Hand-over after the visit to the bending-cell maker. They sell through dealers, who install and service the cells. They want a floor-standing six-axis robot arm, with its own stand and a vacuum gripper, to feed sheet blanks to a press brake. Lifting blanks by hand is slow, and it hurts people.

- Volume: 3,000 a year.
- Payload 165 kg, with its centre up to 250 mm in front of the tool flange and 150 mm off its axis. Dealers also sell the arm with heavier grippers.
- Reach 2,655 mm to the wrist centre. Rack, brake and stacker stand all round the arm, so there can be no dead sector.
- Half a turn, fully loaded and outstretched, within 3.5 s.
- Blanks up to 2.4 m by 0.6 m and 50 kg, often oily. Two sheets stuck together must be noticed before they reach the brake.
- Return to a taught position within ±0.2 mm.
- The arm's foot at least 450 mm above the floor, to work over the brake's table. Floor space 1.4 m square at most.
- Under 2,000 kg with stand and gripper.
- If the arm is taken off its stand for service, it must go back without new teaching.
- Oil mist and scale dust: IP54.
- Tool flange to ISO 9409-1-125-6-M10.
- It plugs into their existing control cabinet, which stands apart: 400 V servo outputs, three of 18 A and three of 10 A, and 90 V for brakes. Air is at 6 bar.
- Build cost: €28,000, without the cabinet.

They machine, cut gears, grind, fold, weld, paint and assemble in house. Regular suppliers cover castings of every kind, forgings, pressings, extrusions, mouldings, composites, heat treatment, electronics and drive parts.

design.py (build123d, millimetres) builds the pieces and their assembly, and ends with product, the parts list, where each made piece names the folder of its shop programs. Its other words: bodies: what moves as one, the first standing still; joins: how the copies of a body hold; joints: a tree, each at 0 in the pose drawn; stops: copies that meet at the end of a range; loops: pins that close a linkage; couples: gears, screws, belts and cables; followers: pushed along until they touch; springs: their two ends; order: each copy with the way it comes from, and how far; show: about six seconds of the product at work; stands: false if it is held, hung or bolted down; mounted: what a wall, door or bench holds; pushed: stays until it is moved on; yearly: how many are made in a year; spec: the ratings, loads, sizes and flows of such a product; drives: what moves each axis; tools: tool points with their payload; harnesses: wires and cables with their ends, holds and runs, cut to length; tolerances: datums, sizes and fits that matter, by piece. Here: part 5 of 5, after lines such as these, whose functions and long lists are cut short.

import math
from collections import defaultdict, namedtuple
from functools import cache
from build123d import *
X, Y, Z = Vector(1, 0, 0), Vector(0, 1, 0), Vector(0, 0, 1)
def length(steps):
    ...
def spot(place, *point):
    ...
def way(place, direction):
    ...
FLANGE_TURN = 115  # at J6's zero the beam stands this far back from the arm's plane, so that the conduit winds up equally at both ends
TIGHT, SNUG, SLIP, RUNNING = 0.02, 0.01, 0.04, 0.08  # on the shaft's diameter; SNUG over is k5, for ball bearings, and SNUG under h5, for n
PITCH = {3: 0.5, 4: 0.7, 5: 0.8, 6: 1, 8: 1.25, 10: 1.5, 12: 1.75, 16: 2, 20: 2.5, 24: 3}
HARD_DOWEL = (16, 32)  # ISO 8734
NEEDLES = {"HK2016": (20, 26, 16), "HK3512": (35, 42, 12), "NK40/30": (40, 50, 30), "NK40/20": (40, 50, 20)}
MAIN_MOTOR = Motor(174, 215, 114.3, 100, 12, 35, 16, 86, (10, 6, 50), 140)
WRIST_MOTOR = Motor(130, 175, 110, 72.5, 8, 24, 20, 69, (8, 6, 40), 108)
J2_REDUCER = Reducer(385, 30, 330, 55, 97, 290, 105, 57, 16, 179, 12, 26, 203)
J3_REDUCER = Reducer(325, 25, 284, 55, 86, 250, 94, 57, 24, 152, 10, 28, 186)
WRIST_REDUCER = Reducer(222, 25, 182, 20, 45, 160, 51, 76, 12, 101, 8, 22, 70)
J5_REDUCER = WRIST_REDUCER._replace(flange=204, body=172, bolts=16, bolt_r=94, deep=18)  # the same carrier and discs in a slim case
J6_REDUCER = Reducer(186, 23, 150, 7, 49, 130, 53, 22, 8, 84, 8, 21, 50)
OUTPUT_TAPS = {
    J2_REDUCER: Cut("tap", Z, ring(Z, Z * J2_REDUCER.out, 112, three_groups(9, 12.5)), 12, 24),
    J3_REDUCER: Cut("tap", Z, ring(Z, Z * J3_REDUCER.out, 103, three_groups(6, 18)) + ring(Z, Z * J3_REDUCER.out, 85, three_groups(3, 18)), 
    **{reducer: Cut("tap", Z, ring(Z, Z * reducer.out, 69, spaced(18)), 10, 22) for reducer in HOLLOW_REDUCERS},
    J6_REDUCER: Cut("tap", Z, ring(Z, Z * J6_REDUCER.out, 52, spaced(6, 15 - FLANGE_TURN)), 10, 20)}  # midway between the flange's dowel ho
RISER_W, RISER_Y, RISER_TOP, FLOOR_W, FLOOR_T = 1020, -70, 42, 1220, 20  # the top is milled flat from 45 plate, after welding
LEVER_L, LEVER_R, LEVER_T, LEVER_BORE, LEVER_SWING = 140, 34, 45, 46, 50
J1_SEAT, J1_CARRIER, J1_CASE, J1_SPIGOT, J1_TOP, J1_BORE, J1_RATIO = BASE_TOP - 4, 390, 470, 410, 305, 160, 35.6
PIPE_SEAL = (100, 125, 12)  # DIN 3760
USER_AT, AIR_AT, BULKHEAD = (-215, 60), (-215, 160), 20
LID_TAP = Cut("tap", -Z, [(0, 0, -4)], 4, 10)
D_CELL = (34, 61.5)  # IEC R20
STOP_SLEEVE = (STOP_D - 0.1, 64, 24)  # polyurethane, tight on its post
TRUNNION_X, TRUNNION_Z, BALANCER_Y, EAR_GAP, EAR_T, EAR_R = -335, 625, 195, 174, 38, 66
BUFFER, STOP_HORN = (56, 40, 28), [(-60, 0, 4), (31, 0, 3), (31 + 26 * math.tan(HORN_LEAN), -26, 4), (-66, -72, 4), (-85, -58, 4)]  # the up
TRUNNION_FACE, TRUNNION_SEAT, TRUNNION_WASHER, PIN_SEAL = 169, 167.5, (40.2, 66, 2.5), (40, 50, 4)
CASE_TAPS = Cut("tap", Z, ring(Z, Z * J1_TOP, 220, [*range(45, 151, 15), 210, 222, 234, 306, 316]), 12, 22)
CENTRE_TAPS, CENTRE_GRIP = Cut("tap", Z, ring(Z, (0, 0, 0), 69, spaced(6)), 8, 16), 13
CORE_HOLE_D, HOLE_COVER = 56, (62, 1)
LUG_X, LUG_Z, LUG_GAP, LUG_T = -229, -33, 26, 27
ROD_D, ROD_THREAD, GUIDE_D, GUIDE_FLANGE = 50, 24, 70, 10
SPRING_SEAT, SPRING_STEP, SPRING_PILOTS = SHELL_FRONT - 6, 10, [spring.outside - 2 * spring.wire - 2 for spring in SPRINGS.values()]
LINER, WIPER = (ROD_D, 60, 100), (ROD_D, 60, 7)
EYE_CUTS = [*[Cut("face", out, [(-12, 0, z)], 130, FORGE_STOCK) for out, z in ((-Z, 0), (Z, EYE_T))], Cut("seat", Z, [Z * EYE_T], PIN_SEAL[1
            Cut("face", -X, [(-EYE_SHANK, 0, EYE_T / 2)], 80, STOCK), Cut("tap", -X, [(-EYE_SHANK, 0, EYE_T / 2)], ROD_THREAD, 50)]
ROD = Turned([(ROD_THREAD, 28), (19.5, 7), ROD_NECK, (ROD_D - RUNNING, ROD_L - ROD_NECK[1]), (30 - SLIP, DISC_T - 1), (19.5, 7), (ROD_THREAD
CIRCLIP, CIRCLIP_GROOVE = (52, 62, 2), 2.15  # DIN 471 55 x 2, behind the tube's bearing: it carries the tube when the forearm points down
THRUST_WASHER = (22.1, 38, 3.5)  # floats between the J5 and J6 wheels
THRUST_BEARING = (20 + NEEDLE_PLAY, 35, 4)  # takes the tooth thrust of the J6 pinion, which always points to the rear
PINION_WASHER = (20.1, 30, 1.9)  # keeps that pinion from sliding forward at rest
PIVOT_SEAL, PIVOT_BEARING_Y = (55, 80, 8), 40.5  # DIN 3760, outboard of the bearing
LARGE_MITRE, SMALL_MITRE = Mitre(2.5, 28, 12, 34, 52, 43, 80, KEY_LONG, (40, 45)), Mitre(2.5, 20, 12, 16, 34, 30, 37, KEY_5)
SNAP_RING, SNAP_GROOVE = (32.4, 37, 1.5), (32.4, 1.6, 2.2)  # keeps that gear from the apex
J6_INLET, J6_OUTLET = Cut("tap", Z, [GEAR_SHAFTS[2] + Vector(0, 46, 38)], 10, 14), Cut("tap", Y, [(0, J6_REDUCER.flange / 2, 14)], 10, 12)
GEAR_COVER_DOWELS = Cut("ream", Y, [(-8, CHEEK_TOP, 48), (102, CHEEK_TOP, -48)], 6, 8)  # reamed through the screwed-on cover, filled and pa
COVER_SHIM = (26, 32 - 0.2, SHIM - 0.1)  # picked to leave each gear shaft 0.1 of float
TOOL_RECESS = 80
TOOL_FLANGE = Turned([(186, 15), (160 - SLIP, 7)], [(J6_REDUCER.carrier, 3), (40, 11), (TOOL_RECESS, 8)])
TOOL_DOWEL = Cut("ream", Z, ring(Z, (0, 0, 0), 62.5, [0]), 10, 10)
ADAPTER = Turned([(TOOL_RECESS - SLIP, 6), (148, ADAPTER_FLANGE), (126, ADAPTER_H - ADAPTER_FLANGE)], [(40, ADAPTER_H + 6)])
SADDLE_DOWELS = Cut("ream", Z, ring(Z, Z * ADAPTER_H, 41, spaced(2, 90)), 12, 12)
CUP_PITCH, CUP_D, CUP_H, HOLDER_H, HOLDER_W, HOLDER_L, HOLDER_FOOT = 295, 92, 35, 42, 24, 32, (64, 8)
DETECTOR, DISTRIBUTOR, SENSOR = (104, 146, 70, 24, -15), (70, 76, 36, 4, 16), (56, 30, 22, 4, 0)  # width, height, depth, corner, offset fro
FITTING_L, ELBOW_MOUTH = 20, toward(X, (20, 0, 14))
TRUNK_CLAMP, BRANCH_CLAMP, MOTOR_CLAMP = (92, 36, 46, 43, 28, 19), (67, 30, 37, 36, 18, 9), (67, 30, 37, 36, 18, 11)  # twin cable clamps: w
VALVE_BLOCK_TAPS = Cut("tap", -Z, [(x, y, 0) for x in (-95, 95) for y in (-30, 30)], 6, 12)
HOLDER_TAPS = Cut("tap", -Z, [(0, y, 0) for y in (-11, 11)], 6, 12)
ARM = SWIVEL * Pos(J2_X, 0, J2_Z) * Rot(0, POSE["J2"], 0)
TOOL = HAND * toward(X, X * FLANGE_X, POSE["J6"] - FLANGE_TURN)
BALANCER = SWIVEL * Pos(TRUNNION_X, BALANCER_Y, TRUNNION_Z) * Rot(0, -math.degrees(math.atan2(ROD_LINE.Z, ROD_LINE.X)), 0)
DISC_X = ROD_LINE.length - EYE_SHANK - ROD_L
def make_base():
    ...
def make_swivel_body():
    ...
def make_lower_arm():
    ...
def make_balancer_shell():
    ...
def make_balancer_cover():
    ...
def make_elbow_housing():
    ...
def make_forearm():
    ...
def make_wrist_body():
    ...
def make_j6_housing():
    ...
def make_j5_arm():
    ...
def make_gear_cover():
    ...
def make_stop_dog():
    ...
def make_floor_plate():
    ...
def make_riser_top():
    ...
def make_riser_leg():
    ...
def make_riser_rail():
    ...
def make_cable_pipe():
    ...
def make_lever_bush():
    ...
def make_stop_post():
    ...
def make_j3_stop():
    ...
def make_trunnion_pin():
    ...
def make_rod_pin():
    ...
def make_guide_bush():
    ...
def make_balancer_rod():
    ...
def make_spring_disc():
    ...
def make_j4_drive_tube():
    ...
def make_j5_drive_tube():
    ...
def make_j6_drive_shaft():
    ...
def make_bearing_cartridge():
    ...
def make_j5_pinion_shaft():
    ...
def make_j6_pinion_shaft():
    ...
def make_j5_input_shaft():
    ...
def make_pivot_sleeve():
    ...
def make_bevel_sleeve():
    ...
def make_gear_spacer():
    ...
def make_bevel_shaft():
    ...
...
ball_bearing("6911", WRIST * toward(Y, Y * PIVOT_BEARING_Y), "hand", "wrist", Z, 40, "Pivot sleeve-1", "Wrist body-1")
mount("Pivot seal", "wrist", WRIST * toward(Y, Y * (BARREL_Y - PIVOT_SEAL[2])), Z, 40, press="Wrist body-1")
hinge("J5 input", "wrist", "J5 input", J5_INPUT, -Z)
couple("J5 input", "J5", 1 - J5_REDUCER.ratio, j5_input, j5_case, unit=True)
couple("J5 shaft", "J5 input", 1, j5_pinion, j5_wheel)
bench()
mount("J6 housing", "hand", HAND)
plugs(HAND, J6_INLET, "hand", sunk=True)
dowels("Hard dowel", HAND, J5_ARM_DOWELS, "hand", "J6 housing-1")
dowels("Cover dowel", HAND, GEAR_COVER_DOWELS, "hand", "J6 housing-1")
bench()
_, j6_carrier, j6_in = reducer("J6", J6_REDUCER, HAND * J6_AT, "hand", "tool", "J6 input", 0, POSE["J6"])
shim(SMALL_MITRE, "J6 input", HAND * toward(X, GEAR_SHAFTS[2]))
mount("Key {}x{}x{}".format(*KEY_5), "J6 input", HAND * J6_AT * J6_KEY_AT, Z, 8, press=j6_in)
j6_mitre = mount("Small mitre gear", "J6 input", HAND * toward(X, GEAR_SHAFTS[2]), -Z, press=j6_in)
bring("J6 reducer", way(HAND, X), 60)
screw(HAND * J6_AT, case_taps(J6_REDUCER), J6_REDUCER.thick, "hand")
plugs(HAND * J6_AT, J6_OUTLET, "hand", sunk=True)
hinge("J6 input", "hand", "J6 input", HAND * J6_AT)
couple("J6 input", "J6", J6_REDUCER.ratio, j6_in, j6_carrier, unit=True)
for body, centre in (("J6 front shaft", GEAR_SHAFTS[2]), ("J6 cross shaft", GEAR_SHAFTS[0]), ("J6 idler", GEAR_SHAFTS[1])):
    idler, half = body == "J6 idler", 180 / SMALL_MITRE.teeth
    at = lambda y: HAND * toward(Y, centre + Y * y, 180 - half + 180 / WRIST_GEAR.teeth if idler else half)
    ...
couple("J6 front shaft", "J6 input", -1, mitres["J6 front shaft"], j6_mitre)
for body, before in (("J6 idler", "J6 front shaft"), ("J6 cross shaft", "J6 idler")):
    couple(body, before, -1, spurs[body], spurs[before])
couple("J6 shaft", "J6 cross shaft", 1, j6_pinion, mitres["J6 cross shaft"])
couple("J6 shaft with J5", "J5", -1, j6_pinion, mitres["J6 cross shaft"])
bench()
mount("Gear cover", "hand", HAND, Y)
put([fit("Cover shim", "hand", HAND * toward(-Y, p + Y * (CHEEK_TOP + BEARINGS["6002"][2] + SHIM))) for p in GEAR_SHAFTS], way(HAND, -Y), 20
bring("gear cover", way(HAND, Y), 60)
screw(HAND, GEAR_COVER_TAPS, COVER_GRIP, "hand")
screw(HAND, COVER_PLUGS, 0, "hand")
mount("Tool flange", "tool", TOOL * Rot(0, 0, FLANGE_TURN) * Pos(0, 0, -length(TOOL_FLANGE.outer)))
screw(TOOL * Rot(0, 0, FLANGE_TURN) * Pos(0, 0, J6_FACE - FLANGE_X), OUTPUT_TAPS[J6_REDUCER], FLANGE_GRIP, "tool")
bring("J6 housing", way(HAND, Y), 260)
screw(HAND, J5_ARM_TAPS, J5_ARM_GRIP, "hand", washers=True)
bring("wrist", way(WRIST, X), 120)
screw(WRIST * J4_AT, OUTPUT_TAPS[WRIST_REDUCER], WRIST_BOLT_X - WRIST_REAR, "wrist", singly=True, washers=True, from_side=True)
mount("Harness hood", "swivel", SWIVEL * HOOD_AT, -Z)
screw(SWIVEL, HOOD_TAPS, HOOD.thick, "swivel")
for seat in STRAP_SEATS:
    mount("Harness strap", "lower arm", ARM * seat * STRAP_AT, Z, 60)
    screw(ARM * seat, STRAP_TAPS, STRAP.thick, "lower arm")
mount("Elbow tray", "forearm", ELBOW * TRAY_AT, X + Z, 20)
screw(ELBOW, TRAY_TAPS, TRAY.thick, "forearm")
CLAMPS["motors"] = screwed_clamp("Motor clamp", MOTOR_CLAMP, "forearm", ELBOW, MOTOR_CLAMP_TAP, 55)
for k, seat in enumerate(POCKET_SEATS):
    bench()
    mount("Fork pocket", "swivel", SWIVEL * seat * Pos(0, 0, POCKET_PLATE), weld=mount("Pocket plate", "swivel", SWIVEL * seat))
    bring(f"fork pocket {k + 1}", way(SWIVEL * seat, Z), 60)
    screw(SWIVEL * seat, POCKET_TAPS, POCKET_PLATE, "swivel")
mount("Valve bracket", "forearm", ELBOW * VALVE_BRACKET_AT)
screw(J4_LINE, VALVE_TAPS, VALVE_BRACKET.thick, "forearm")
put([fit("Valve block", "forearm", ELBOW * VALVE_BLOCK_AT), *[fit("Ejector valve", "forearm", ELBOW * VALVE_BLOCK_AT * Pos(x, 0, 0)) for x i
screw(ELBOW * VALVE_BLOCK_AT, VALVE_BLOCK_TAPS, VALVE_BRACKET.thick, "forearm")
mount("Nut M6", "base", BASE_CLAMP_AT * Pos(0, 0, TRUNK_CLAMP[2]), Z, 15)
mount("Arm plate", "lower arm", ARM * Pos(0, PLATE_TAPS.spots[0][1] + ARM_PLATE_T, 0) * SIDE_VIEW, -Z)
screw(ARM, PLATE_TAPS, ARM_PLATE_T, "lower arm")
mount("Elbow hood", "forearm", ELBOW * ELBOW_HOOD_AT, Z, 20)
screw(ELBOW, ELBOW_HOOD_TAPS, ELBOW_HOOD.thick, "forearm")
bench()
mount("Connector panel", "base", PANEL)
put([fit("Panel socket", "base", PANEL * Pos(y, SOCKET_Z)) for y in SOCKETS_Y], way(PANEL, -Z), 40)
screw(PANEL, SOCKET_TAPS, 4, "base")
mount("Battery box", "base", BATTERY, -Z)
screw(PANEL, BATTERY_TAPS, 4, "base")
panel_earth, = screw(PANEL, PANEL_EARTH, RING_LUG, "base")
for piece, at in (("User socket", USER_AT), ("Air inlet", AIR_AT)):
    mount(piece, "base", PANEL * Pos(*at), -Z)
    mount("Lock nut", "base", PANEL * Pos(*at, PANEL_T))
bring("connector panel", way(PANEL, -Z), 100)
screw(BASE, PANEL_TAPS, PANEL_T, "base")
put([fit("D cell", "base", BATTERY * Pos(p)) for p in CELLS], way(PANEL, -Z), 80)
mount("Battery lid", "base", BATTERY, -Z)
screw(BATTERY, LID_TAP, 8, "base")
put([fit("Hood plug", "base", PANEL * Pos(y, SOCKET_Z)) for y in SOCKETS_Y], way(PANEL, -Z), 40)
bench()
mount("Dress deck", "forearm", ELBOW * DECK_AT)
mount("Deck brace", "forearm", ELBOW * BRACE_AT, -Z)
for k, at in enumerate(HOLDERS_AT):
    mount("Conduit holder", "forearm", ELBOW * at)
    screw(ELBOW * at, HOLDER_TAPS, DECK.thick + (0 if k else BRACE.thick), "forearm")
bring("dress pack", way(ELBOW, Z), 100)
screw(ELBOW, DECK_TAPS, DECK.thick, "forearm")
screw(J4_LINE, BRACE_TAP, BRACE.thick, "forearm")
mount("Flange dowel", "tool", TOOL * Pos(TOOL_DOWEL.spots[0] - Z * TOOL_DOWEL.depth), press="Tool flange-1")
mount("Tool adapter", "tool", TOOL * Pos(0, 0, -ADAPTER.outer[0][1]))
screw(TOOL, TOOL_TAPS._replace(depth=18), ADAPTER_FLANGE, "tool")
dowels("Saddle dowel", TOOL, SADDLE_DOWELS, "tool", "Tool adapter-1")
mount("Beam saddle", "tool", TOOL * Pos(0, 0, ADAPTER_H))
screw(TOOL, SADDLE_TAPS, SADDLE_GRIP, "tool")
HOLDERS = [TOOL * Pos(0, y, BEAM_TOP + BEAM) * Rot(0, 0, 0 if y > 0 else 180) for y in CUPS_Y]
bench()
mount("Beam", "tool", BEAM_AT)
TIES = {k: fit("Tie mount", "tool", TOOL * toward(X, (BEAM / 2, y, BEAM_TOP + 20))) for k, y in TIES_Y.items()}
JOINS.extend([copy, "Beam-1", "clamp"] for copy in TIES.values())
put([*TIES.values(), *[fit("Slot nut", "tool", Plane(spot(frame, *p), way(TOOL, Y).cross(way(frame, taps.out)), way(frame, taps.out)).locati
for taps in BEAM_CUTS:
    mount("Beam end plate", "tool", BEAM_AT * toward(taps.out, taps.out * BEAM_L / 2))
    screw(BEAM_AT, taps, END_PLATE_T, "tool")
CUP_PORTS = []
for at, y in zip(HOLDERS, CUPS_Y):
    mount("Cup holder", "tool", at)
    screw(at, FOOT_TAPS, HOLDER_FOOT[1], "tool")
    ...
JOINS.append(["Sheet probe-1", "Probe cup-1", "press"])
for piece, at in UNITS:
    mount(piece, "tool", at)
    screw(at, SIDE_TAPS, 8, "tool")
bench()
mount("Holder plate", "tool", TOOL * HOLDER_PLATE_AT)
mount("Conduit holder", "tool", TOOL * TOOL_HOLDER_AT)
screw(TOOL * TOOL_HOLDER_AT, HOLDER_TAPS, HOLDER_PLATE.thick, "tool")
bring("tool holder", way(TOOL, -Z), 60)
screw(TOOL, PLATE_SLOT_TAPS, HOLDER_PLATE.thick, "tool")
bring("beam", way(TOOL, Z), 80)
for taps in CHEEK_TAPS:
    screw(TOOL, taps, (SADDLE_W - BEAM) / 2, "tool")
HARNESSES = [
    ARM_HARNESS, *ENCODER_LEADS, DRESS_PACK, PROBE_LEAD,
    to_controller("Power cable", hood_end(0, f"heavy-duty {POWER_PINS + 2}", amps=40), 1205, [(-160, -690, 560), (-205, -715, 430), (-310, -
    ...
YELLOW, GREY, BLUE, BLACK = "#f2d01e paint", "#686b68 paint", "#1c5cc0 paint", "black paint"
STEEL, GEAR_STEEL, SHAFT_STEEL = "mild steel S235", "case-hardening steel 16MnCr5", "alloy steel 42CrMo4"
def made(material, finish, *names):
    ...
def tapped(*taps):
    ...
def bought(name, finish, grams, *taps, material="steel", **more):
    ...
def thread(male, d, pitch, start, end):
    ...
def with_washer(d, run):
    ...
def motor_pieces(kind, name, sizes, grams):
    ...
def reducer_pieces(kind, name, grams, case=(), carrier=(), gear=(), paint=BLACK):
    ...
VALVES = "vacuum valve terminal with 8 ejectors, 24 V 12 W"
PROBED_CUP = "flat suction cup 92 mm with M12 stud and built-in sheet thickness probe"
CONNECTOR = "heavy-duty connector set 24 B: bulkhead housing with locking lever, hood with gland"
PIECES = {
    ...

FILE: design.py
    **made(GEAR_STEEL, "steel", "Centre gear", "J1 pinion", "End pinion", "Mid pinion", "J4 wheel", "J5 wheel", "J6 wheel", "Wrist gear"),
    **made(SHAFT_STEEL, "steel", "J4 drive tube", "J5 drive tube", "J6 drive shaft", "J5 coupling", "J6 coupling", "J5 pinion shaft", "J6 pinion shaft", "J5 input shaft", "Bevel shaft", "Idler shaft", "Pivot sleeve"),
    **made(SHAFT_STEEL, "blackened steel", "Trunnion pin", "Rod pin", "Stop post", "J3 stop", "Stop lever", "Tool flange"),
    **made(SHAFT_STEEL, "chrome", "Balancer rod"),
    **made("steel C45", "blackened steel", "Cable pipe", "Lever bush", "Spring disc", "Large end washer", "Small end washer", "Bearing cartridge", "Rod eye"),
    **made("steel C45", YELLOW, "Guide bush"),
    **made("spring steel", BLACK, "Outer spring", "Inner spring"),
    **made(STEEL, YELLOW, "Arm plate", "Balancer cap", "Harness strap", "Harness hood", "Elbow tray", "Elbow hood"),
    **made(STEEL, GREY, "Connector panel"),
    **made(STEEL, BLACK, "Fork pocket", "Pocket plate"),
    **made("aluminium 5052-H32", BLACK, "Dress deck", "Deck brace", "Holder plate"),
    **made("aluminium 5052-H32", "aluminium", "Valve bracket", "Beam end plate"),
    **made("aluminium 6061-T6", "#1428b4 anodised aluminium", "Tool adapter", "Beam saddle"),
    **made("aluminium 6063-T6", "aluminium", "Beam", "Cup holder"),
    **made("PBT-GF30 V0", "#d8283c plastic", "Large encoder cap", "Small encoder cap"),
    **made("FR4", "green", "Encoder board"),
    **made("steel C45", "steel", "Bevel sleeve", "Gear spacer"),
    **made(STEEL, YELLOW, "Branch bracket"),
    **made("PA6-GF30", "#f2d01e plastic", "Pipe cover"),
    **motor_pieces("Main", "AC servo motor 400 V 5.5 kW, 30 N m at 18 A, 4000 rpm at most, with 90 V holding brake", MAIN_MOTOR, (6500, 10000, 6000, 4300, 350)),
    **motor_pieces("Wrist", "AC servo motor 400 V 2.7 kW, 12 N m at 10 A, 4500 rpm at most, with 90 V holding brake", WRIST_MOTOR, (3000, 3200, 2300, 2200, 130)),
    **reducer_pieces("J1", "hollow cycloidal reducer 4900 N m 35.6:1", (27000, 52000, 5000, 2000), case=[CASE_TAPS], gear=[CENTRE_TAPS]),
    **reducer_pieces("J2", "cycloidal reducer 7000 N m 203:1", (28000, 62000, 2200, 1200), carrier=[OUTPUT_TAPS[J2_REDUCER]]),
    **reducer_pieces("J3", "cycloidal reducer 4900 N m 186:1", (17000, 37000, 2200, 800), carrier=[OUTPUT_TAPS[J3_REDUCER]]),
    **reducer_pieces("J4", "hollow cycloidal reducer 1225 N m 70:1, with splined and sealed input", (5000, 7000, 1100, 200), carrier=[OUTPUT_TAPS[WRIST_REDUCER]]),

    **reducer_pieces("J5", "hollow cycloidal reducer 1225 N m 70:1, with slim case, splined input and open back", (3600, 7000, 1100, 200), carrier=[OUTPUT_TAPS[J5_REDUCER]], paint=YELLOW),
    **reducer_pieces("J6", "cycloidal reducer 600 N m 50:1, with grease port", (3400, 5000, 150, 120), case=[J6_OUTLET], carrier=[OUTPUT_TAPS[J6_REDUCER]]),
    **{name: {"bought": "ISO4762 " + name.split()[1], "finish": "blackened steel"} for name in AT if name.startswith("Screw")},
    **{name: {"bought": f"ORING {name.split()[1]}"} for name in AT if name.startswith("O-ring")},
    **{name: bought("parallel key DIN 6885 A " + name.split()[1], "steel", round(math.prod(map(int, name.split()[1].split("x"))) * 0.0073, 1)) for name in AT if name.startswith("Key")},
    **{f"Bearing {size} {part}": {"bought": f"BEARING {size}"} for size in ("6002", "6003", "6204") for part in ("inner", "outer")},  # with C3 clearance, as both rings are tight
    **{f"Bearing {size} {part}": bought(f"sealed ball bearing {size}-2RS C3", "steel", 85) for size in ("6007", "6911") for part in ("inner", "outer")},
    **{f"Needle bearing {size.split('/')[0]}": bought(f"needle roller bearing {size}", "steel", grams) for size, grams in zip(NEEDLES, (19, 27, 130))},
    "Trunnion bearing": bought("needle roller bearing NK40/20", "steel", 85),
    "Thrust bearing": bought("needle roller thrust bearing AXK 2035 with two AS washers", "steel", 22),
    "Trunnion washer": bought("bronze thrust washer 40x66x2.5", "bronze", 47, material="phosphor bronze"),
    "Pin seal": bought("lip seal G 40x50x4", "black rubber", 5, material="rubber NBR"),
    "Guide liner": bought("self-lubricating bronze bush with graphite plugs 50x60x100", "bronze", 700, material="phosphor bronze"),
    "Rod wiper": bought("metal-cased rod wiper 50x60x7", "black rubber", 15, material="rubber NBR"),
    "Large mitre gear": bought("carburised and lapped mitre gear module 2.5, 28 teeth, finished to order with a long hub, bore 34 H6, keyway 6 and recess 40", "steel", 530),
    "Small mitre gear": bought("carburised and lapped mitre gear module 2.5, 20 teeth, bore 16 H6, keyway 5", "steel", 145),
    "Large shim": bought("shim ring 34x43, 0.3 to 0.7 thick", "steel", 2), "Small shim": bought("shim ring 16x30, 0.3 to 0.7 thick", "steel", 2),
    "Cover shim": bought("shim ring 26x32, 0.2 to 0.6 thick", "steel", 1),
    "Thrust washer": bought("bronze thrust washer 22x38x3.5", "bronze", 20, material="phosphor bronze"),
    "Pinion washer": bought("bronze thrust washer 20x30x1.9", "bronze", 6.5, material="phosphor bronze"),
    "Pipe seal": bought("shaft seal DIN 3760 100x125x12", "black rubber", 60, material="rubber NBR"),
    "Pivot seal": bought("shaft seal DIN 3760 AS 55x80x8, with dust lip", "black rubber", 30, material="rubber NBR"),
    "Snap ring": bought("snap ring clip without lugs for a 34 mm shaft", "blackened steel", 3, material="spring steel", flexible=True),
    "Circlip": bought("retaining clip for a shaft, DIN 471 55x2", "blackened steel", 11, material="spring steel", flexible=True),
    "Pipe bushing": bought("push-in edge bushing for 90 mm pipe", "black plastic", 28, material="PA6"),
    **{name: with_washer(*map(int, name.split("M")[1].split("x"))) for name in AT if name.startswith("Washer screw")},
    "Nut M6": {"bought": "ISO4032 M6"}, "Sunk plug": {"bought": "ISO4026 M10x8", "finish": "blackened steel"},
    "Cover dowel": {"bought": "ISO2338 6x16"}, "Flange dowel": {"bought": "ISO2338 10x16"}, "Saddle dowel": {"bought": "ISO2338 12x24"},
    "Clamp stud": bought("threaded stud DIN 976 M6x70", "zinc steel", 13, threads=thread(True, 6, PITCH[6], 0, -70)),
    "Hard dowel": bought("hardened dowel pin ISO 8734 16 m6 x 32", "steel", 50),
    "Grease nipple": bought("grease nipple DIN 71412 A M8", "blackened steel", 5, threads=thread(True, 8, PITCH[8], 0, -5.5)),
    "Stop sleeve": bought("polyurethane spring sleeve 40x64x26, 92 Shore A", "black rubber", 60, material="TPU"),
    "Rod nut": bought("all-metal lock nut M24 class 10", "blackened steel", 110, threads=thread(False, ROD_THREAD, PITCH[ROD_THREAD], 0, 21.5)),
    "Eye bolt": bought("eye bolt DIN 580 M20", "zinc steel", 450, threads=thread(True, 20, PITCH[20], 0, -30)),
    "Floor anchor": bought("bonded floor anchor M20 with nut and washer", "zinc steel", 240),
    "J2 buffer": bought("polyurethane stop buffer 56x40x28 on a steel foot", "black rubber", 120, material="TPU"),
    "Grease plug": bought("hexagon screw plug M10 with bonded seal", "blackened steel", 12, threads=thread(True, 10, PITCH[10], 0, -8)),
    "Motor clamp": bought("twin cable clamp DIN 3015-3, size 3, with small inserts", "dark grey plastic", 70, material="PP"),
    "Branch clamp": bought("twin cable clamp DIN 3015-3, size 3, with 18 and 9 mm inserts", "dark grey plastic", 70, material="PP"),
    "Trunk clamp": bought("twin cable clamp with 28 and 19 mm inserts", "dark grey plastic", 85, material="PP"),
    "Panel socket": bought(CONNECTOR, "#a9adb0 paint", 330, material="aluminium"),
    "Hood plug": bought(CONNECTOR, "#a9adb0 paint", 480, material="aluminium"),
    "Battery box": bought("panel battery holder for 4 D cells in series, with 0.5 A resettable fuse", "black plastic", 130, LID_TAP, material="ABS"),
    "Battery lid": bought("battery holder lid with contacts", "black plastic", 45, material="ABS"),
    "D cell": bought("alkaline D cell LR20 1.5 V", "zinc steel", 140),
    "User socket": bought("panel socket M23, 8 pins", "nickel", 90, threads=thread(True, BULKHEAD, 1.5, 0, 16)),
    "Air inlet": bought("bulkhead push-in union for 10 mm tube", "nickel", 60, threads=thread(True, BULKHEAD, 1.5, 0, 22)),
    "Lock nut": bought("lock nut M20x1.5", "nickel", 10, threads=thread(False, BULKHEAD, 1.5, 0, 5)),
    "Valve block": bought(VALVES, "#d8dad2 plastic", 2000, VALVE_BLOCK_TAPS, material="aluminium"),
    "Ejector valve": bought(VALVES, "#2a3c9c plastic", 70, material="PA6-GF30"),
    "Conduit holder": bought("system holder for corrugated conduit NW 40, with gripping insert", "black plastic", 190, HOLDER_TAPS, material="PA6"),
    "Slot nut": bought("T-slot nut, slot 8, M8", "zinc steel", 14, threads=thread(False, 8, PITCH[8], -1, -11.5)),
    "Tube fitting": bought("push-in fitting M10 for 8 mm tube", "nickel", 16, threads=thread(True, 10, PITCH[10], 0, -6)),
    "Elbow fitting": bought("swivel push-in elbow M10 for 8 mm tube", "nickel", 22, threads=thread(True, 10, PITCH[10], 0, -6)),
    "Suction cup": bought("ribbed suction cup 92 mm for oily sheet, with M12 stud, rated for 140 N of side load at 0.6 bar", "#2434b8 rubber", 77, material="rubber NBR", threads=thread(True, 12, PITCH[12], 0, -10)),
    "Probe cup": bought(PROBED_CUP, "#2434b8 rubber", 75, material="rubber NBR", threads=thread(True, 12, PITCH[12], 0, -10)),
    "Sheet probe": bought(PROBED_CUP, "steel", 40),
    "Sheet detector": bought("double-sheet detector 24 V 5 W, for one probe", "black plastic", 900, material="ABS"),
    "Sensor distributor": bought("passive distribution box for M12 sensor plugs", "aluminium", 220, material="aluminium"),
    "Tie mount": bought("quarter-turn cable tie clip for slot 8", "black plastic", 3, material="PA6"),
    "Hole cover": bought("self-adhesive cover disc 62 mm", "black plastic", 4, material="ABS"),
    "Sheet sensor": bought("optical sheet sensor 24 V 1 W", "#cfcdb8 plastic", 60, material="ABS")}
ROD_END = length(ROD.outer)
PIECES["Balancer rod"]["threads"] = thread(True, ROD_THREAD, PITCH[ROD_THREAD], 0, ROD.outer[0][1]) + thread(True, ROD_THREAD, PITCH[ROD_THREAD], ROD_END, ROD_END - ROD.outer[-1][1])
PIECES["Rod eye"]["threads"] = tapped(EYE_CUTS[-1])

if __name__ == "__main__":
    assembly = Compound(children=[
        AT["Floor plate"][0] * make_floor_plate(),  # Floor plate-1
        *[at * make_riser_leg() for at in AT["Riser leg"]],  # Riser leg
        *[at * make_riser_rail() for at in AT["Riser rail"]],  # Riser rail
        AT["Riser top"][0] * make_riser_top(),  # Riser top-1
        *[at * stack((20, -FLOOR_T, 38), (37, 0, 3), (-30, 3, 21)) for at in AT["Floor anchor"]],  # Floor anchor
        AT["Base"][0] * make_base(),  # Base-1
        *[at * twin_clamp(*TRUNK_CLAMP) for at in AT["Trunk clamp"]],  # Trunk clamp
        *[at * nut(6, 10, 5.2) for at in AT["Nut M6"]],  # Nut M6
        AT["Clamp stud"][0] * stack((6, -70, 0)),  # Clamp stud-1
        *[at * set_screw(10, 8) for at in AT["Sunk plug"]],  # Sunk plug
        *[at * eye_bolt() for at in AT["Eye bolt"]],  # Eye bolt
        *[at * plain_ring(*STOP_SLEEVE) for at in AT["Stop sleeve"]],  # Stop sleeve
        AT["Stop lever"][0] * make_stop_lever(),  # Stop lever-1
        AT["Stop post"][0] * make_stop_post(),  # Stop post-1
        AT["Lever bush"][0] * make_lever_bush(),  # Lever bush-1
        AT["Cable pipe"][0] * make_cable_pipe(),  # Cable pipe-1
        *[at * pipe_bushing() for at in AT["Pipe bushing"]],  # Pipe bushing
        AT["J1 reducer carrier"][0] * j1_carrier(),  # J1 reducer carrier-1
        AT["J1 reducer case"][0] * j1_case(),  # J1 reducer case-1
        AT["J1 reducer input"][0] * j1_input(),  # J1 reducer input-1
        *[at * main_bearing(J1_CARRIER) for at in AT["J1 reducer bearing"]],  # J1 reducer bearing
        AT["O-ring 405x3"][0] * o_ring(405, 3),  # O-ring 405x3-1
        AT["Centre gear"][0] * make_centre_gear(),  # Centre gear-1
        AT["Swivel body"][0] * make_swivel_body(),  # Swivel body-1
        AT["Pipe seal"][0] * plain_ring(*PIPE_SEAL),  # Pipe seal-1
        AT["Stop dog"][0] * make_stop_dog(),  # Stop dog-1
        *[at * stack((10, -8, 0), (-14, 0, 6)) for at in AT["Grease plug"]],  # Grease plug
        *[at * motor_housing(MAIN_MOTOR) for at in AT["Main motor"]],  # Main motor
        *[at * motor_rotor(MAIN_MOTOR) for at in AT["Main motor rotor"]],  # Main motor rotor
        *[at * motor_stator(MAIN_MOTOR) for at in AT["Main motor stator"]],  # Main motor stator
        *[at * motor_brake(MAIN_MOTOR) for at in AT["Main motor brake"]],  # Main motor brake
        *[at * motor_bearing(MAIN_MOTOR) for at in AT["Main motor bearing"]],  # Main motor bearing
        *[at * make_encoder_board() for at in AT["Encoder board"]],  # Encoder board
        *[at * make_large_encoder_cap() for at in AT["Large encoder cap"]],  # Large encoder cap
        *[at * o_ring(114.3, 2) for at in AT["O-ring 114.3x2"]],  # O-ring 114.3x2
        AT["J1 pinion"][0] * make_j1_pinion(),  # J1 pinion-1
        AT["Large end washer"][0] * make_large_end_washer(),  # Large end washer-1
        *[at * buffer(*BUFFER) for at in AT["J2 buffer"]],  # J2 buffer
        AT["J2 reducer case"][0] * reducer_case(J2_REDUCER),  # J2 reducer case-1
        AT["J2 reducer carrier"][0] * reducer_carrier(J2_REDUCER),  # J2 reducer carrier-1
        *[at * main_bearing(J2_REDUCER.carrier) for at in AT["J2 reducer bearing"]],  # J2 reducer bearing
        AT["O-ring 325x3"][0] * o_ring(325, 3),  # O-ring 325x3-1
        AT["J2 reducer input"][0] * input_gear(),  # J2 reducer input-1
        AT["Lower arm"][0] * make_lower_arm(),  # Lower arm-1
        *[at * stack((HOLE_COVER[0], 0, HOLE_COVER[1])) for at in AT["Hole cover"]],  # Hole cover
        AT["J3 stop"][0] * make_j3_stop(),  # J3 stop-1
        AT["Balancer cover"][0] * make_balancer_cover(),  # Balancer cover-1
        AT["Guide bush"][0] * make_guide_bush(),  # Guide bush-1
        AT["Guide liner"][0] * plain_ring(*LINER),  # Guide liner-1
        AT["Rod wiper"][0] * plain_ring(*WIPER),  # Rod wiper-1
        AT["Balancer rod"][0] * make_balancer_rod(),  # Balancer rod-1
        AT["Rod eye"][0] * make_rod_eye(),  # Rod eye-1
        AT["Needle bearing NK40"][0] * needle_bearing("NK40/30"),  # Needle bearing NK40-1
        *[at * needle_bearing("NK40/20") for at in AT["Trunnion bearing"]],  # Trunnion bearing
        *[at * plain_ring(*PIN_SEAL) for at in AT["Pin seal"]],  # Pin seal
        *[at * plain_ring(*TRUNNION_WASHER) for at in AT["Trunnion washer"]],  # Trunnion washer
        *[at * stack((8, -5.5, 0), (-9, 0, 3), (4.5, 3, 6), (6.5, 6, 10), bore=2) for at in AT["Grease nipple"]],  # Grease nipple
        AT["Inner spring"][0] * make_inner_spring(),  # Inner spring-1
        AT["Outer spring"][0] * make_outer_spring(),  # Outer spring-1
        AT["Spring disc"][0] * make_spring_disc(),  # Spring disc-1
        AT["Rod nut"][0] * nut(ROD_THREAD, 36, 21.5),  # Rod nut-1
        AT["Balancer shell"][0] * make_balancer_shell(),  # Balancer shell-1
        AT["Balancer cap"][0] * make_balancer_cap(),  # Balancer cap-1
        *[at * make_trunnion_pin() for at in AT["Trunnion pin"]],  # Trunnion pin
        AT["Rod pin"][0] * make_rod_pin(),  # Rod pin-1
        AT["Elbow housing"][0] * make_elbow_housing(),  # Elbow housing-1
        AT["J3 reducer case"][0] * reducer_case(J3_REDUCER),  # J3 reducer case-1
        AT["J3 reducer carrier"][0] * reducer_carrier(J3_REDUCER),  # J3 reducer carrier-1
        *[at * main_bearing(J3_REDUCER.carrier) for at in AT["J3 reducer bearing"]],  # J3 reducer bearing
        AT["O-ring 279x3"][0] * o_ring(279, 3),  # O-ring 279x3-1
        AT["J3 reducer input"][0] * input_gear(),  # J3 reducer input-1
        AT["Bearing 6003 inner"][0] * bearing_ring("6003", False),  # Bearing 6003 inner-1
        AT["Bearing 6003 outer"][0] * bearing_ring("6003", True),  # Bearing 6003 outer-1
        AT["Forearm"][0] * make_forearm(),  # Forearm-1
        AT["O-ring 200x2"][0] * o_ring(200, 2),  # O-ring 200x2-1
        AT["J4 reducer case"][0] * reducer_case(WRIST_REDUCER),  # J4 reducer case-1
        AT["J4 reducer carrier"][0] * reducer_carrier(WRIST_REDUCER),  # J4 reducer carrier-1
        AT["J4 reducer input"][0] * hollow_input(),  # J4 reducer input-1
        *[at * main_bearing(WRIST_REDUCER.carrier) for at in AT["J4 reducer bearing"]],  # J4 reducer bearing
        AT["J5 reducer case"][0] * reducer_case(J5_REDUCER, windows=True),  # J5 reducer case-1
        AT["J5 reducer carrier"][0] * reducer_carrier(J5_REDUCER),  # J5 reducer carrier-1
        AT["J5 reducer input"][0] * hollow_input(),  # J5 reducer input-1
        *[at * main_bearing(J5_REDUCER.carrier) for at in AT["J5 reducer bearing"]],  # J5 reducer bearing
        AT["O-ring 177x3"][0] * o_ring(177, 3),  # O-ring 177x3-1
        AT["O-ring 167x3"][0] * o_ring(167, 3),  # O-ring 167x3-1
        AT["J4 drive tube"][0] * make_j4_drive_tube(),  # J4 drive tube-1
        AT["Needle bearing HK3512"][0] * needle_bearing("HK3512"),  # Needle bearing HK3512-1
        *[at * bearing_ring("6911", False) for at in AT["Bearing 6911 inner"]],  # Bearing 6911 inner
        *[at * bearing_ring("6911", True) for at in AT["Bearing 6911 outer"]],  # Bearing 6911 outer
        AT["Circlip"][0] * open_ring(*CIRCLIP),  # Circlip-1
        *[at * make_small_end_washer() for at in AT["Small end washer"]],  # Small end washer
        AT["J4 wheel"][0] * make_j4_wheel(),  # J4 wheel-1
        AT["J5 drive tube"][0] * make_j5_drive_tube(),  # J5 drive tube-1
        *[at * needle_bearing("HK2016") for at in AT["Needle bearing HK2016"]],  # Needle bearing HK2016
        AT["J6 drive shaft"][0] * make_j6_drive_shaft(),  # J6 drive shaft-1
        AT["J5 coupling"][0] * make_j5_coupling(),  # J5 coupling-1
        AT["J5 wheel"][0] * make_j5_wheel(),  # J5 wheel-1
        AT["Thrust washer"][0] * plain_ring(*THRUST_WASHER),  # Thrust washer-1
        AT["J6 wheel"][0] * make_j6_wheel(),  # J6 wheel-1
        *[at * motor_housing(WRIST_MOTOR) for at in AT["Wrist motor"]],  # Wrist motor
        *[at * motor_rotor(WRIST_MOTOR) for at in AT["Wrist motor rotor"]],  # Wrist motor rotor
        *[at * motor_stator(WRIST_MOTOR) for at in AT["Wrist motor stator"]],  # Wrist motor stator
        *[at * motor_brake(WRIST_MOTOR) for at in AT["Wrist motor brake"]],  # Wrist motor brake
        *[at * motor_bearing(WRIST_MOTOR) for at in AT["Wrist motor bearing"]],  # Wrist motor bearing
        *[at * make_small_encoder_cap() for at in AT["Small encoder cap"]],  # Small encoder cap
        *[at * o_ring(110, 2) for at in AT["O-ring 110x2"]],  # O-ring 110x2
        *[at * make_end_pinion() for at in AT["End pinion"]],  # End pinion
        AT["Mid pinion"][0] * make_mid_pinion(),  # Mid pinion-1
        AT["Wrist body"][0] * make_wrist_body(),  # Wrist body-1
        AT["J5 pinion shaft"][0] * make_j5_pinion_shaft(),  # J5 pinion shaft-1
        *[at * bearing_ring("6007", False) for at in AT["Bearing 6007 inner"]],  # Bearing 6007 inner
        *[at * bearing_ring("6007", True) for at in AT["Bearing 6007 outer"]],  # Bearing 6007 outer
        AT["Bearing cartridge"][0] * make_bearing_cartridge(),  # Bearing cartridge-1

        *[at * mitre_gear(LARGE_MITRE) for at in AT["Large mitre gear"]],  # Large mitre gear
        AT["J6 pinion shaft"][0] * make_j6_pinion_shaft(),  # J6 pinion shaft-1
        AT["Pinion washer"][0] * plain_ring(*PINION_WASHER),  # Pinion washer-1
        AT["Thrust bearing"][0] * plain_ring(*THRUST_BEARING),  # Thrust bearing-1
        *[at * mitre_shim(LARGE_MITRE) for at in AT["Large shim"]],  # Large shim
        *[at * mitre_shim(SMALL_MITRE) for at in AT["Small shim"]],  # Small shim
        *[at * plain_ring(*COVER_SHIM) for at in AT["Cover shim"]],  # Cover shim
        AT["J6 coupling"][0] * make_j6_coupling(),  # J6 coupling-1
        *[at * mitre_gear(SMALL_MITRE) for at in AT["Small mitre gear"]],  # Small mitre gear
        AT["J5 arm"][0] * make_j5_arm(),  # J5 arm-1
        AT["J5 input shaft"][0] * make_j5_input_shaft(),  # J5 input shaft-1
        AT["J6 housing"][0] * make_j6_housing(),  # J6 housing-1
        *[at * stack((HARD_DOWEL[0] + SNUG, 0, HARD_DOWEL[1])) for at in AT["Hard dowel"]],  # Hard dowel
        *[at * stack((GEAR_COVER_DOWELS.d, 0, 2 * GEAR_COVER_DOWELS.depth)) for at in AT["Cover dowel"]],  # Cover dowel
        AT["Pivot sleeve"][0] * make_pivot_sleeve(),  # Pivot sleeve-1
        AT["Pivot seal"][0] * plain_ring(*PIVOT_SEAL),  # Pivot seal-1
        AT["Bevel sleeve"][0] * make_bevel_sleeve(),  # Bevel sleeve-1
        *[at * make_gear_spacer() for at in AT["Gear spacer"]],  # Gear spacer
        *[at * open_ring(*SNAP_RING) for at in AT["Snap ring"]],  # Snap ring
        AT["J6 reducer case"][0] * reducer_case(J6_REDUCER),  # J6 reducer case-1
        AT["J6 reducer carrier"][0] * reducer_carrier(J6_REDUCER),  # J6 reducer carrier-1
        AT["J6 reducer input"][0] * j6_input(),  # J6 reducer input-1
        *[at * main_bearing(J6_REDUCER.carrier) for at in AT["J6 reducer bearing"]],  # J6 reducer bearing
        AT["O-ring 155x2"][0] * o_ring(155, 2),  # O-ring 155x2-1
        AT["O-ring 145x3"][0] * o_ring(145, 3),  # O-ring 145x3-1
        *[at * make_bevel_shaft() for at in AT["Bevel shaft"]],  # Bevel shaft
        *[at * bearing_ring("6204", False) for at in AT["Bearing 6204 inner"]],  # Bearing 6204 inner
        *[at * bearing_ring("6204", True) for at in AT["Bearing 6204 outer"]],  # Bearing 6204 outer
        *[at * make_wrist_gear() for at in AT["Wrist gear"]],  # Wrist gear
        *[at * bearing_ring("6002", False) for at in AT["Bearing 6002 inner"]],  # Bearing 6002 inner
        *[at * bearing_ring("6002", True) for at in AT["Bearing 6002 outer"]],  # Bearing 6002 outer
        AT["Idler shaft"][0] * make_idler_shaft(),  # Idler shaft-1
        AT["Gear cover"][0] * make_gear_cover(),  # Gear cover-1
        AT["Tool flange"][0] * make_tool_flange(),  # Tool flange-1
        AT["Harness hood"][0] * make_harness_hood(),  # Harness hood-1
        AT["Elbow hood"][0] * make_elbow_hood(),  # Elbow hood-1
        *[at * make_harness_strap() for at in AT["Harness strap"]],  # Harness strap
        AT["Motor clamp"][0] * twin_clamp(*MOTOR_CLAMP),  # Motor clamp-1
        *[at * twin_clamp(*BRANCH_CLAMP) for at in AT["Branch clamp"]],  # Branch clamp
        AT["Branch bracket"][0] * make_branch_bracket(),  # Branch bracket-1
        AT["Pipe cover"][0] * make_pipe_cover(),  # Pipe cover-1
        *[at * make_pocket_plate() for at in AT["Pocket plate"]],  # Pocket plate
        *[at * make_fork_pocket() for at in AT["Fork pocket"]],  # Fork pocket
        AT["Valve bracket"][0] * make_valve_bracket(),  # Valve bracket-1
        AT["Valve block"][0] * valve_block(),  # Valve block-1
        *[at * ejector_valve() for at in AT["Ejector valve"]],  # Ejector valve
        AT["Arm plate"][0] * make_arm_plate(),  # Arm plate-1
        AT["Elbow tray"][0] * make_elbow_tray(),  # Elbow tray-1
        AT["Connector panel"][0] * make_connector_panel(),  # Connector panel-1
        *[at * panel_socket() for at in AT["Panel socket"]],  # Panel socket
        AT["Battery box"][0] * battery_box(),  # Battery box-1
        AT["User socket"][0] * stack((BULKHEAD, 0, 16), (-36, -6, 0), (28, -26, -6)),  # User socket-1
        *[at * nut(BULKHEAD, 26, 5) for at in AT["Lock nut"]],  # Lock nut
        AT["Air inlet"][0] * stack((BULKHEAD, 0, 22), (-24, -8, 0), (19, -24, -8), bore=8),  # Air inlet-1
        *[at * stack((D_CELL[0], 0, D_CELL[1] - 1.5), (9, 0, D_CELL[1])) for at in AT["D cell"]],  # D cell
        AT["Battery lid"][0] * battery_lid(),  # Battery lid-1
        *[at * hood_plug() for at in AT["Hood plug"]],  # Hood plug
        AT["Dress deck"][0] * make_dress_deck(),  # Dress deck-1
        AT["Deck brace"][0] * make_deck_brace(),  # Deck brace-1
        *[at * conduit_holder() for at in AT["Conduit holder"]],  # Conduit holder
        AT["Flange dowel"][0] * stack((TOOL_DOWEL.d, 0, 16)),  # Flange dowel-1
        AT["Tool adapter"][0] * make_tool_adapter(),  # Tool adapter-1
        *[at * stack((SADDLE_DOWELS.d, 0, 2 * SADDLE_DOWELS.depth)) for at in AT["Saddle dowel"]],  # Saddle dowel
        AT["Beam saddle"][0] * make_beam_saddle(),  # Beam saddle-1
        AT["Beam"][0] * make_beam(),  # Beam-1
        *[at * tie_mount() for at in AT["Tie mount"]],  # Tie mount
        *[at * slot_nut() for at in AT["Slot nut"]],  # Slot nut
        *[at * make_beam_end_plate() for at in AT["Beam end plate"]],  # Beam end plate
        *[at * make_cup_holder() for at in AT["Cup holder"]],  # Cup holder
        *[at * elbow_fitting() for at in AT["Elbow fitting"]],  # Elbow fitting
        *[at * suction_cup() for at in AT["Suction cup"]],  # Suction cup
        *[at * stack((10, -6, 0), (-14, 0, 8), (13, 8, FITTING_L), bore=6) for at in AT["Tube fitting"]],  # Tube fitting
        AT["Sheet detector"][0] * beam_unit(*DETECTOR, tunnel=30),  # Sheet detector-1
        AT["Probe cup"][0] * suction_cup(probe=True),  # Probe cup-1
        AT["Sheet probe"][0] * sheet_probe(),  # Sheet probe-1
        AT["Sensor distributor"][0] * beam_unit(*DISTRIBUTOR),  # Sensor distributor-1
        *[at * beam_unit(*SENSOR) for at in AT["Sheet sensor"]],  # Sheet sensor
        AT["Holder plate"][0] * make_holder_plate(),  # Holder plate-1
        *[at * parallel_key(5, 5, 14) for at in AT["Key 5x5x14"]],  # Key 5x5x14
        *[at * parallel_key(6, 6, 14) for at in AT["Key 6x6x14"]],  # Key 6x6x14
        *[at * parallel_key(6, 6, 20) for at in AT["Key 6x6x20"]],  # Key 6x6x20
        *[at * cap_screw(3, 8) for at in AT["Screw M3x8"]],  # Screw M3x8
        *[at * cap_screw(4, 10) for at in AT["Screw M4x10"]],  # Screw M4x10
        AT["Screw M4x16"][0] * cap_screw(4, 16),  # Screw M4x16-1
        AT["Screw M6x8"][0] * cap_screw(6, 8),  # Screw M6x8-1
        *[at * cap_screw(6, 10) for at in AT["Screw M6x10"]],  # Screw M6x10
        *[at * cap_screw(6, 12) for at in AT["Screw M6x12"]],  # Screw M6x12
        *[at * cap_screw(6, 16) for at in AT["Screw M6x16"]],  # Screw M6x16
        *[at * cap_screw(6, 45) for at in AT["Screw M6x45"]],  # Screw M6x45
        *[at * cap_screw(6, 50) for at in AT["Screw M6x50"]],  # Screw M6x50
        AT["Screw M6x55"][0] * cap_screw(6, 55),  # Screw M6x55-1
        *[at * cap_screw(8, 12) for at in AT["Screw M8x12"]],  # Screw M8x12
        *[at * cap_screw(8, 16) for at in AT["Screw M8x16"]],  # Screw M8x16
        *[at * cap_screw(8, 20) for at in AT["Screw M8x20"]],  # Screw M8x20
        *[at * cap_screw(8, 25) for at in AT["Screw M8x25"]],  # Screw M8x25
        *[at * cap_screw(8, 30) for at in AT["Screw M8x30"]],  # Screw M8x30
        *[at * cap_screw(8, 35) for at in AT["Screw M8x35"]],  # Screw M8x35
        *[at * cap_screw(8, 40) for at in AT["Screw M8x40"]],  # Screw M8x40
        *[at * cap_screw(8, 45) for at in AT["Screw M8x45"]],  # Screw M8x45
        *[at * cap_screw(10, 20) for at in AT["Screw M10x20"]],  # Screw M10x20
        *[at * cap_screw(10, 25) for at in AT["Screw M10x25"]],  # Screw M10x25
        *[at * cap_screw(10, 50) for at in AT["Screw M10x50"]],  # Screw M10x50
        *[at * cap_screw(12, 30) for at in AT["Screw M12x30"]],  # Screw M12x30
        *[at * cap_screw(12, 35) for at in AT["Screw M12x35"]],  # Screw M12x35
        *[at * cap_screw(12, 50) for at in AT["Screw M12x50"]],  # Screw M12x50
        *[at * cap_screw(12, 55) for at in AT["Screw M12x55"]],  # Screw M12x55
        *[at * cap_screw(12, 70) for at in AT["Screw M12x70"]],  # Screw M12x70
        *[at * cap_screw(16, 55) for at in AT["Screw M16x55"]],  # Screw M16x55
        AT["Screw M16x80"][0] * cap_screw(16, 80),  # Screw M16x80-1
        *[at * cap_screw(16, 90) for at in AT["Screw M16x90"]],  # Screw M16x90
        *[at * washer_screw(10, 35) for at in AT["Washer screw M10x35"]],  # Washer screw M10x35
        *[at * washer_screw(10, 60) for at in AT["Washer screw M10x60"]],  # Washer screw M10x60
        *[at * washer_screw(12, 50) for at in AT["Washer screw M12x50"]],  # Washer screw M12x50
        *[at * washer_screw(20, 70) for at in AT["Washer screw M20x70"]],  # Washer screw M20x70
    ])

product = {
    "name": "Six-axis press brake tending robot, 165 kg, with riser and vacuum beam",
    "yearly": 3000,
    "pieces": PIECES,
    "bodies": BODIES,
    "joins": JOINS,
    "joints": JOINTS,
    "couples": COUPLES,
    "drives": DRIVES,
    "loops": [{"between": ["balancer rod", "lower arm"], "at": spot(ARM, LUG_X, BALANCER_Y, LUG_Z), "axis": way(ARM, Y)}],
    "springs": [{"copy": copy, "from": ["balancer rod", spot(BALANCER, DISC_X + inset, 0, 0)], "to": ["balancer", spot(BALANCER, SPRING_SEAT - inset, 0, 0)]} for copy, inset in springs.items()],
    "followers": [{"joint": "J1 stop", "between": ["Stop sleeve-1", "Stop dog-1"], "pushed": True}],
    # J2 and J3 meet their own stops beyond the controller's range
    "stops": [{"joint": "J1 stop", "at": side * LEVER_SWING, "between": ["Stop lever-1", "Base-1"]} for side in (1, -1)],
    "tools": [{"on": "Tool flange-1", "at": TOOL.position, "payload_kg": 165}],
    "harnesses": HARNESSES,
    # the dowel holes of these pairs are reamed through both pieces, which are then marked and stay together
    "tolerances": {"together": [["Swivel body", "Stop dog"], ["J6 housing", "Gear cover"], ["J6 housing", "J5 arm"], ["Tool adapter", "Beam saddle"]],
                   # any tool must fit the flange, so here each dowel hole is held close to its register instead
                   **{name: {"datums": [[0, TOOL_RECESS / 2 + 8, face], [0, register / 2, face - 3]],
                             "features": [{"at": list(spot(Rot(0, 0, turn), *TOOL_DOWEL.spots[0]) + Z * (face + into)), "position": 0.03}]}
                      for name, face, register, turn, into in (("Tool flange", length(TOOL_FLANGE.outer), TOOL_RECESS, -FLANGE_TURN, -3), ("Tool adapter", *ADAPTER.outer[0][::-1], 0, 3))}},
    "order": BENCHES[0],
    "show": [{"move": {"J2": 3, "J3": -6, "J5": 9}, "seconds": 1},
             {"move": {"J2": -18, "J3": -4, "J5": -14}, "seconds": 1},
             {"move": {"J1": -80, "J2": -8, "J3": -22, "J5": 14, "J6": -80}, "seconds": 1.5},
             {"move": {"J2": -14, "J3": -14, "J5": 45}, "seconds": 1},
             {"move": {"J1": -190, "J2": -40, "J3": -12, "J4": 30, "J5": 80}, "seconds": 1.5},
             {"move": {"J1": 0, "J2": 0, "J3": 0, "J4": 0, "J5": 0, "J6": 0}, "seconds": 2}],
    "stands": False,
    "mounted": ["Floor plate-1", *anchors],
    # the arm's 1090 kg, and an estimate for riser (650), fork pockets (13), dress pack and beam (32)
    "spec": {"grams": 1785000, "ip": 54, "mates": [["Tool flange-1", "PCD 125"]],
             "flows": [{"of": "air", "bar": 0.6, "in": spot(HOLDERS[1], 0, 0, HOLDER_H + 5), "out": spot(CUP_PORTS[1][1], 0, 0, -4), "bore": 4}]}}
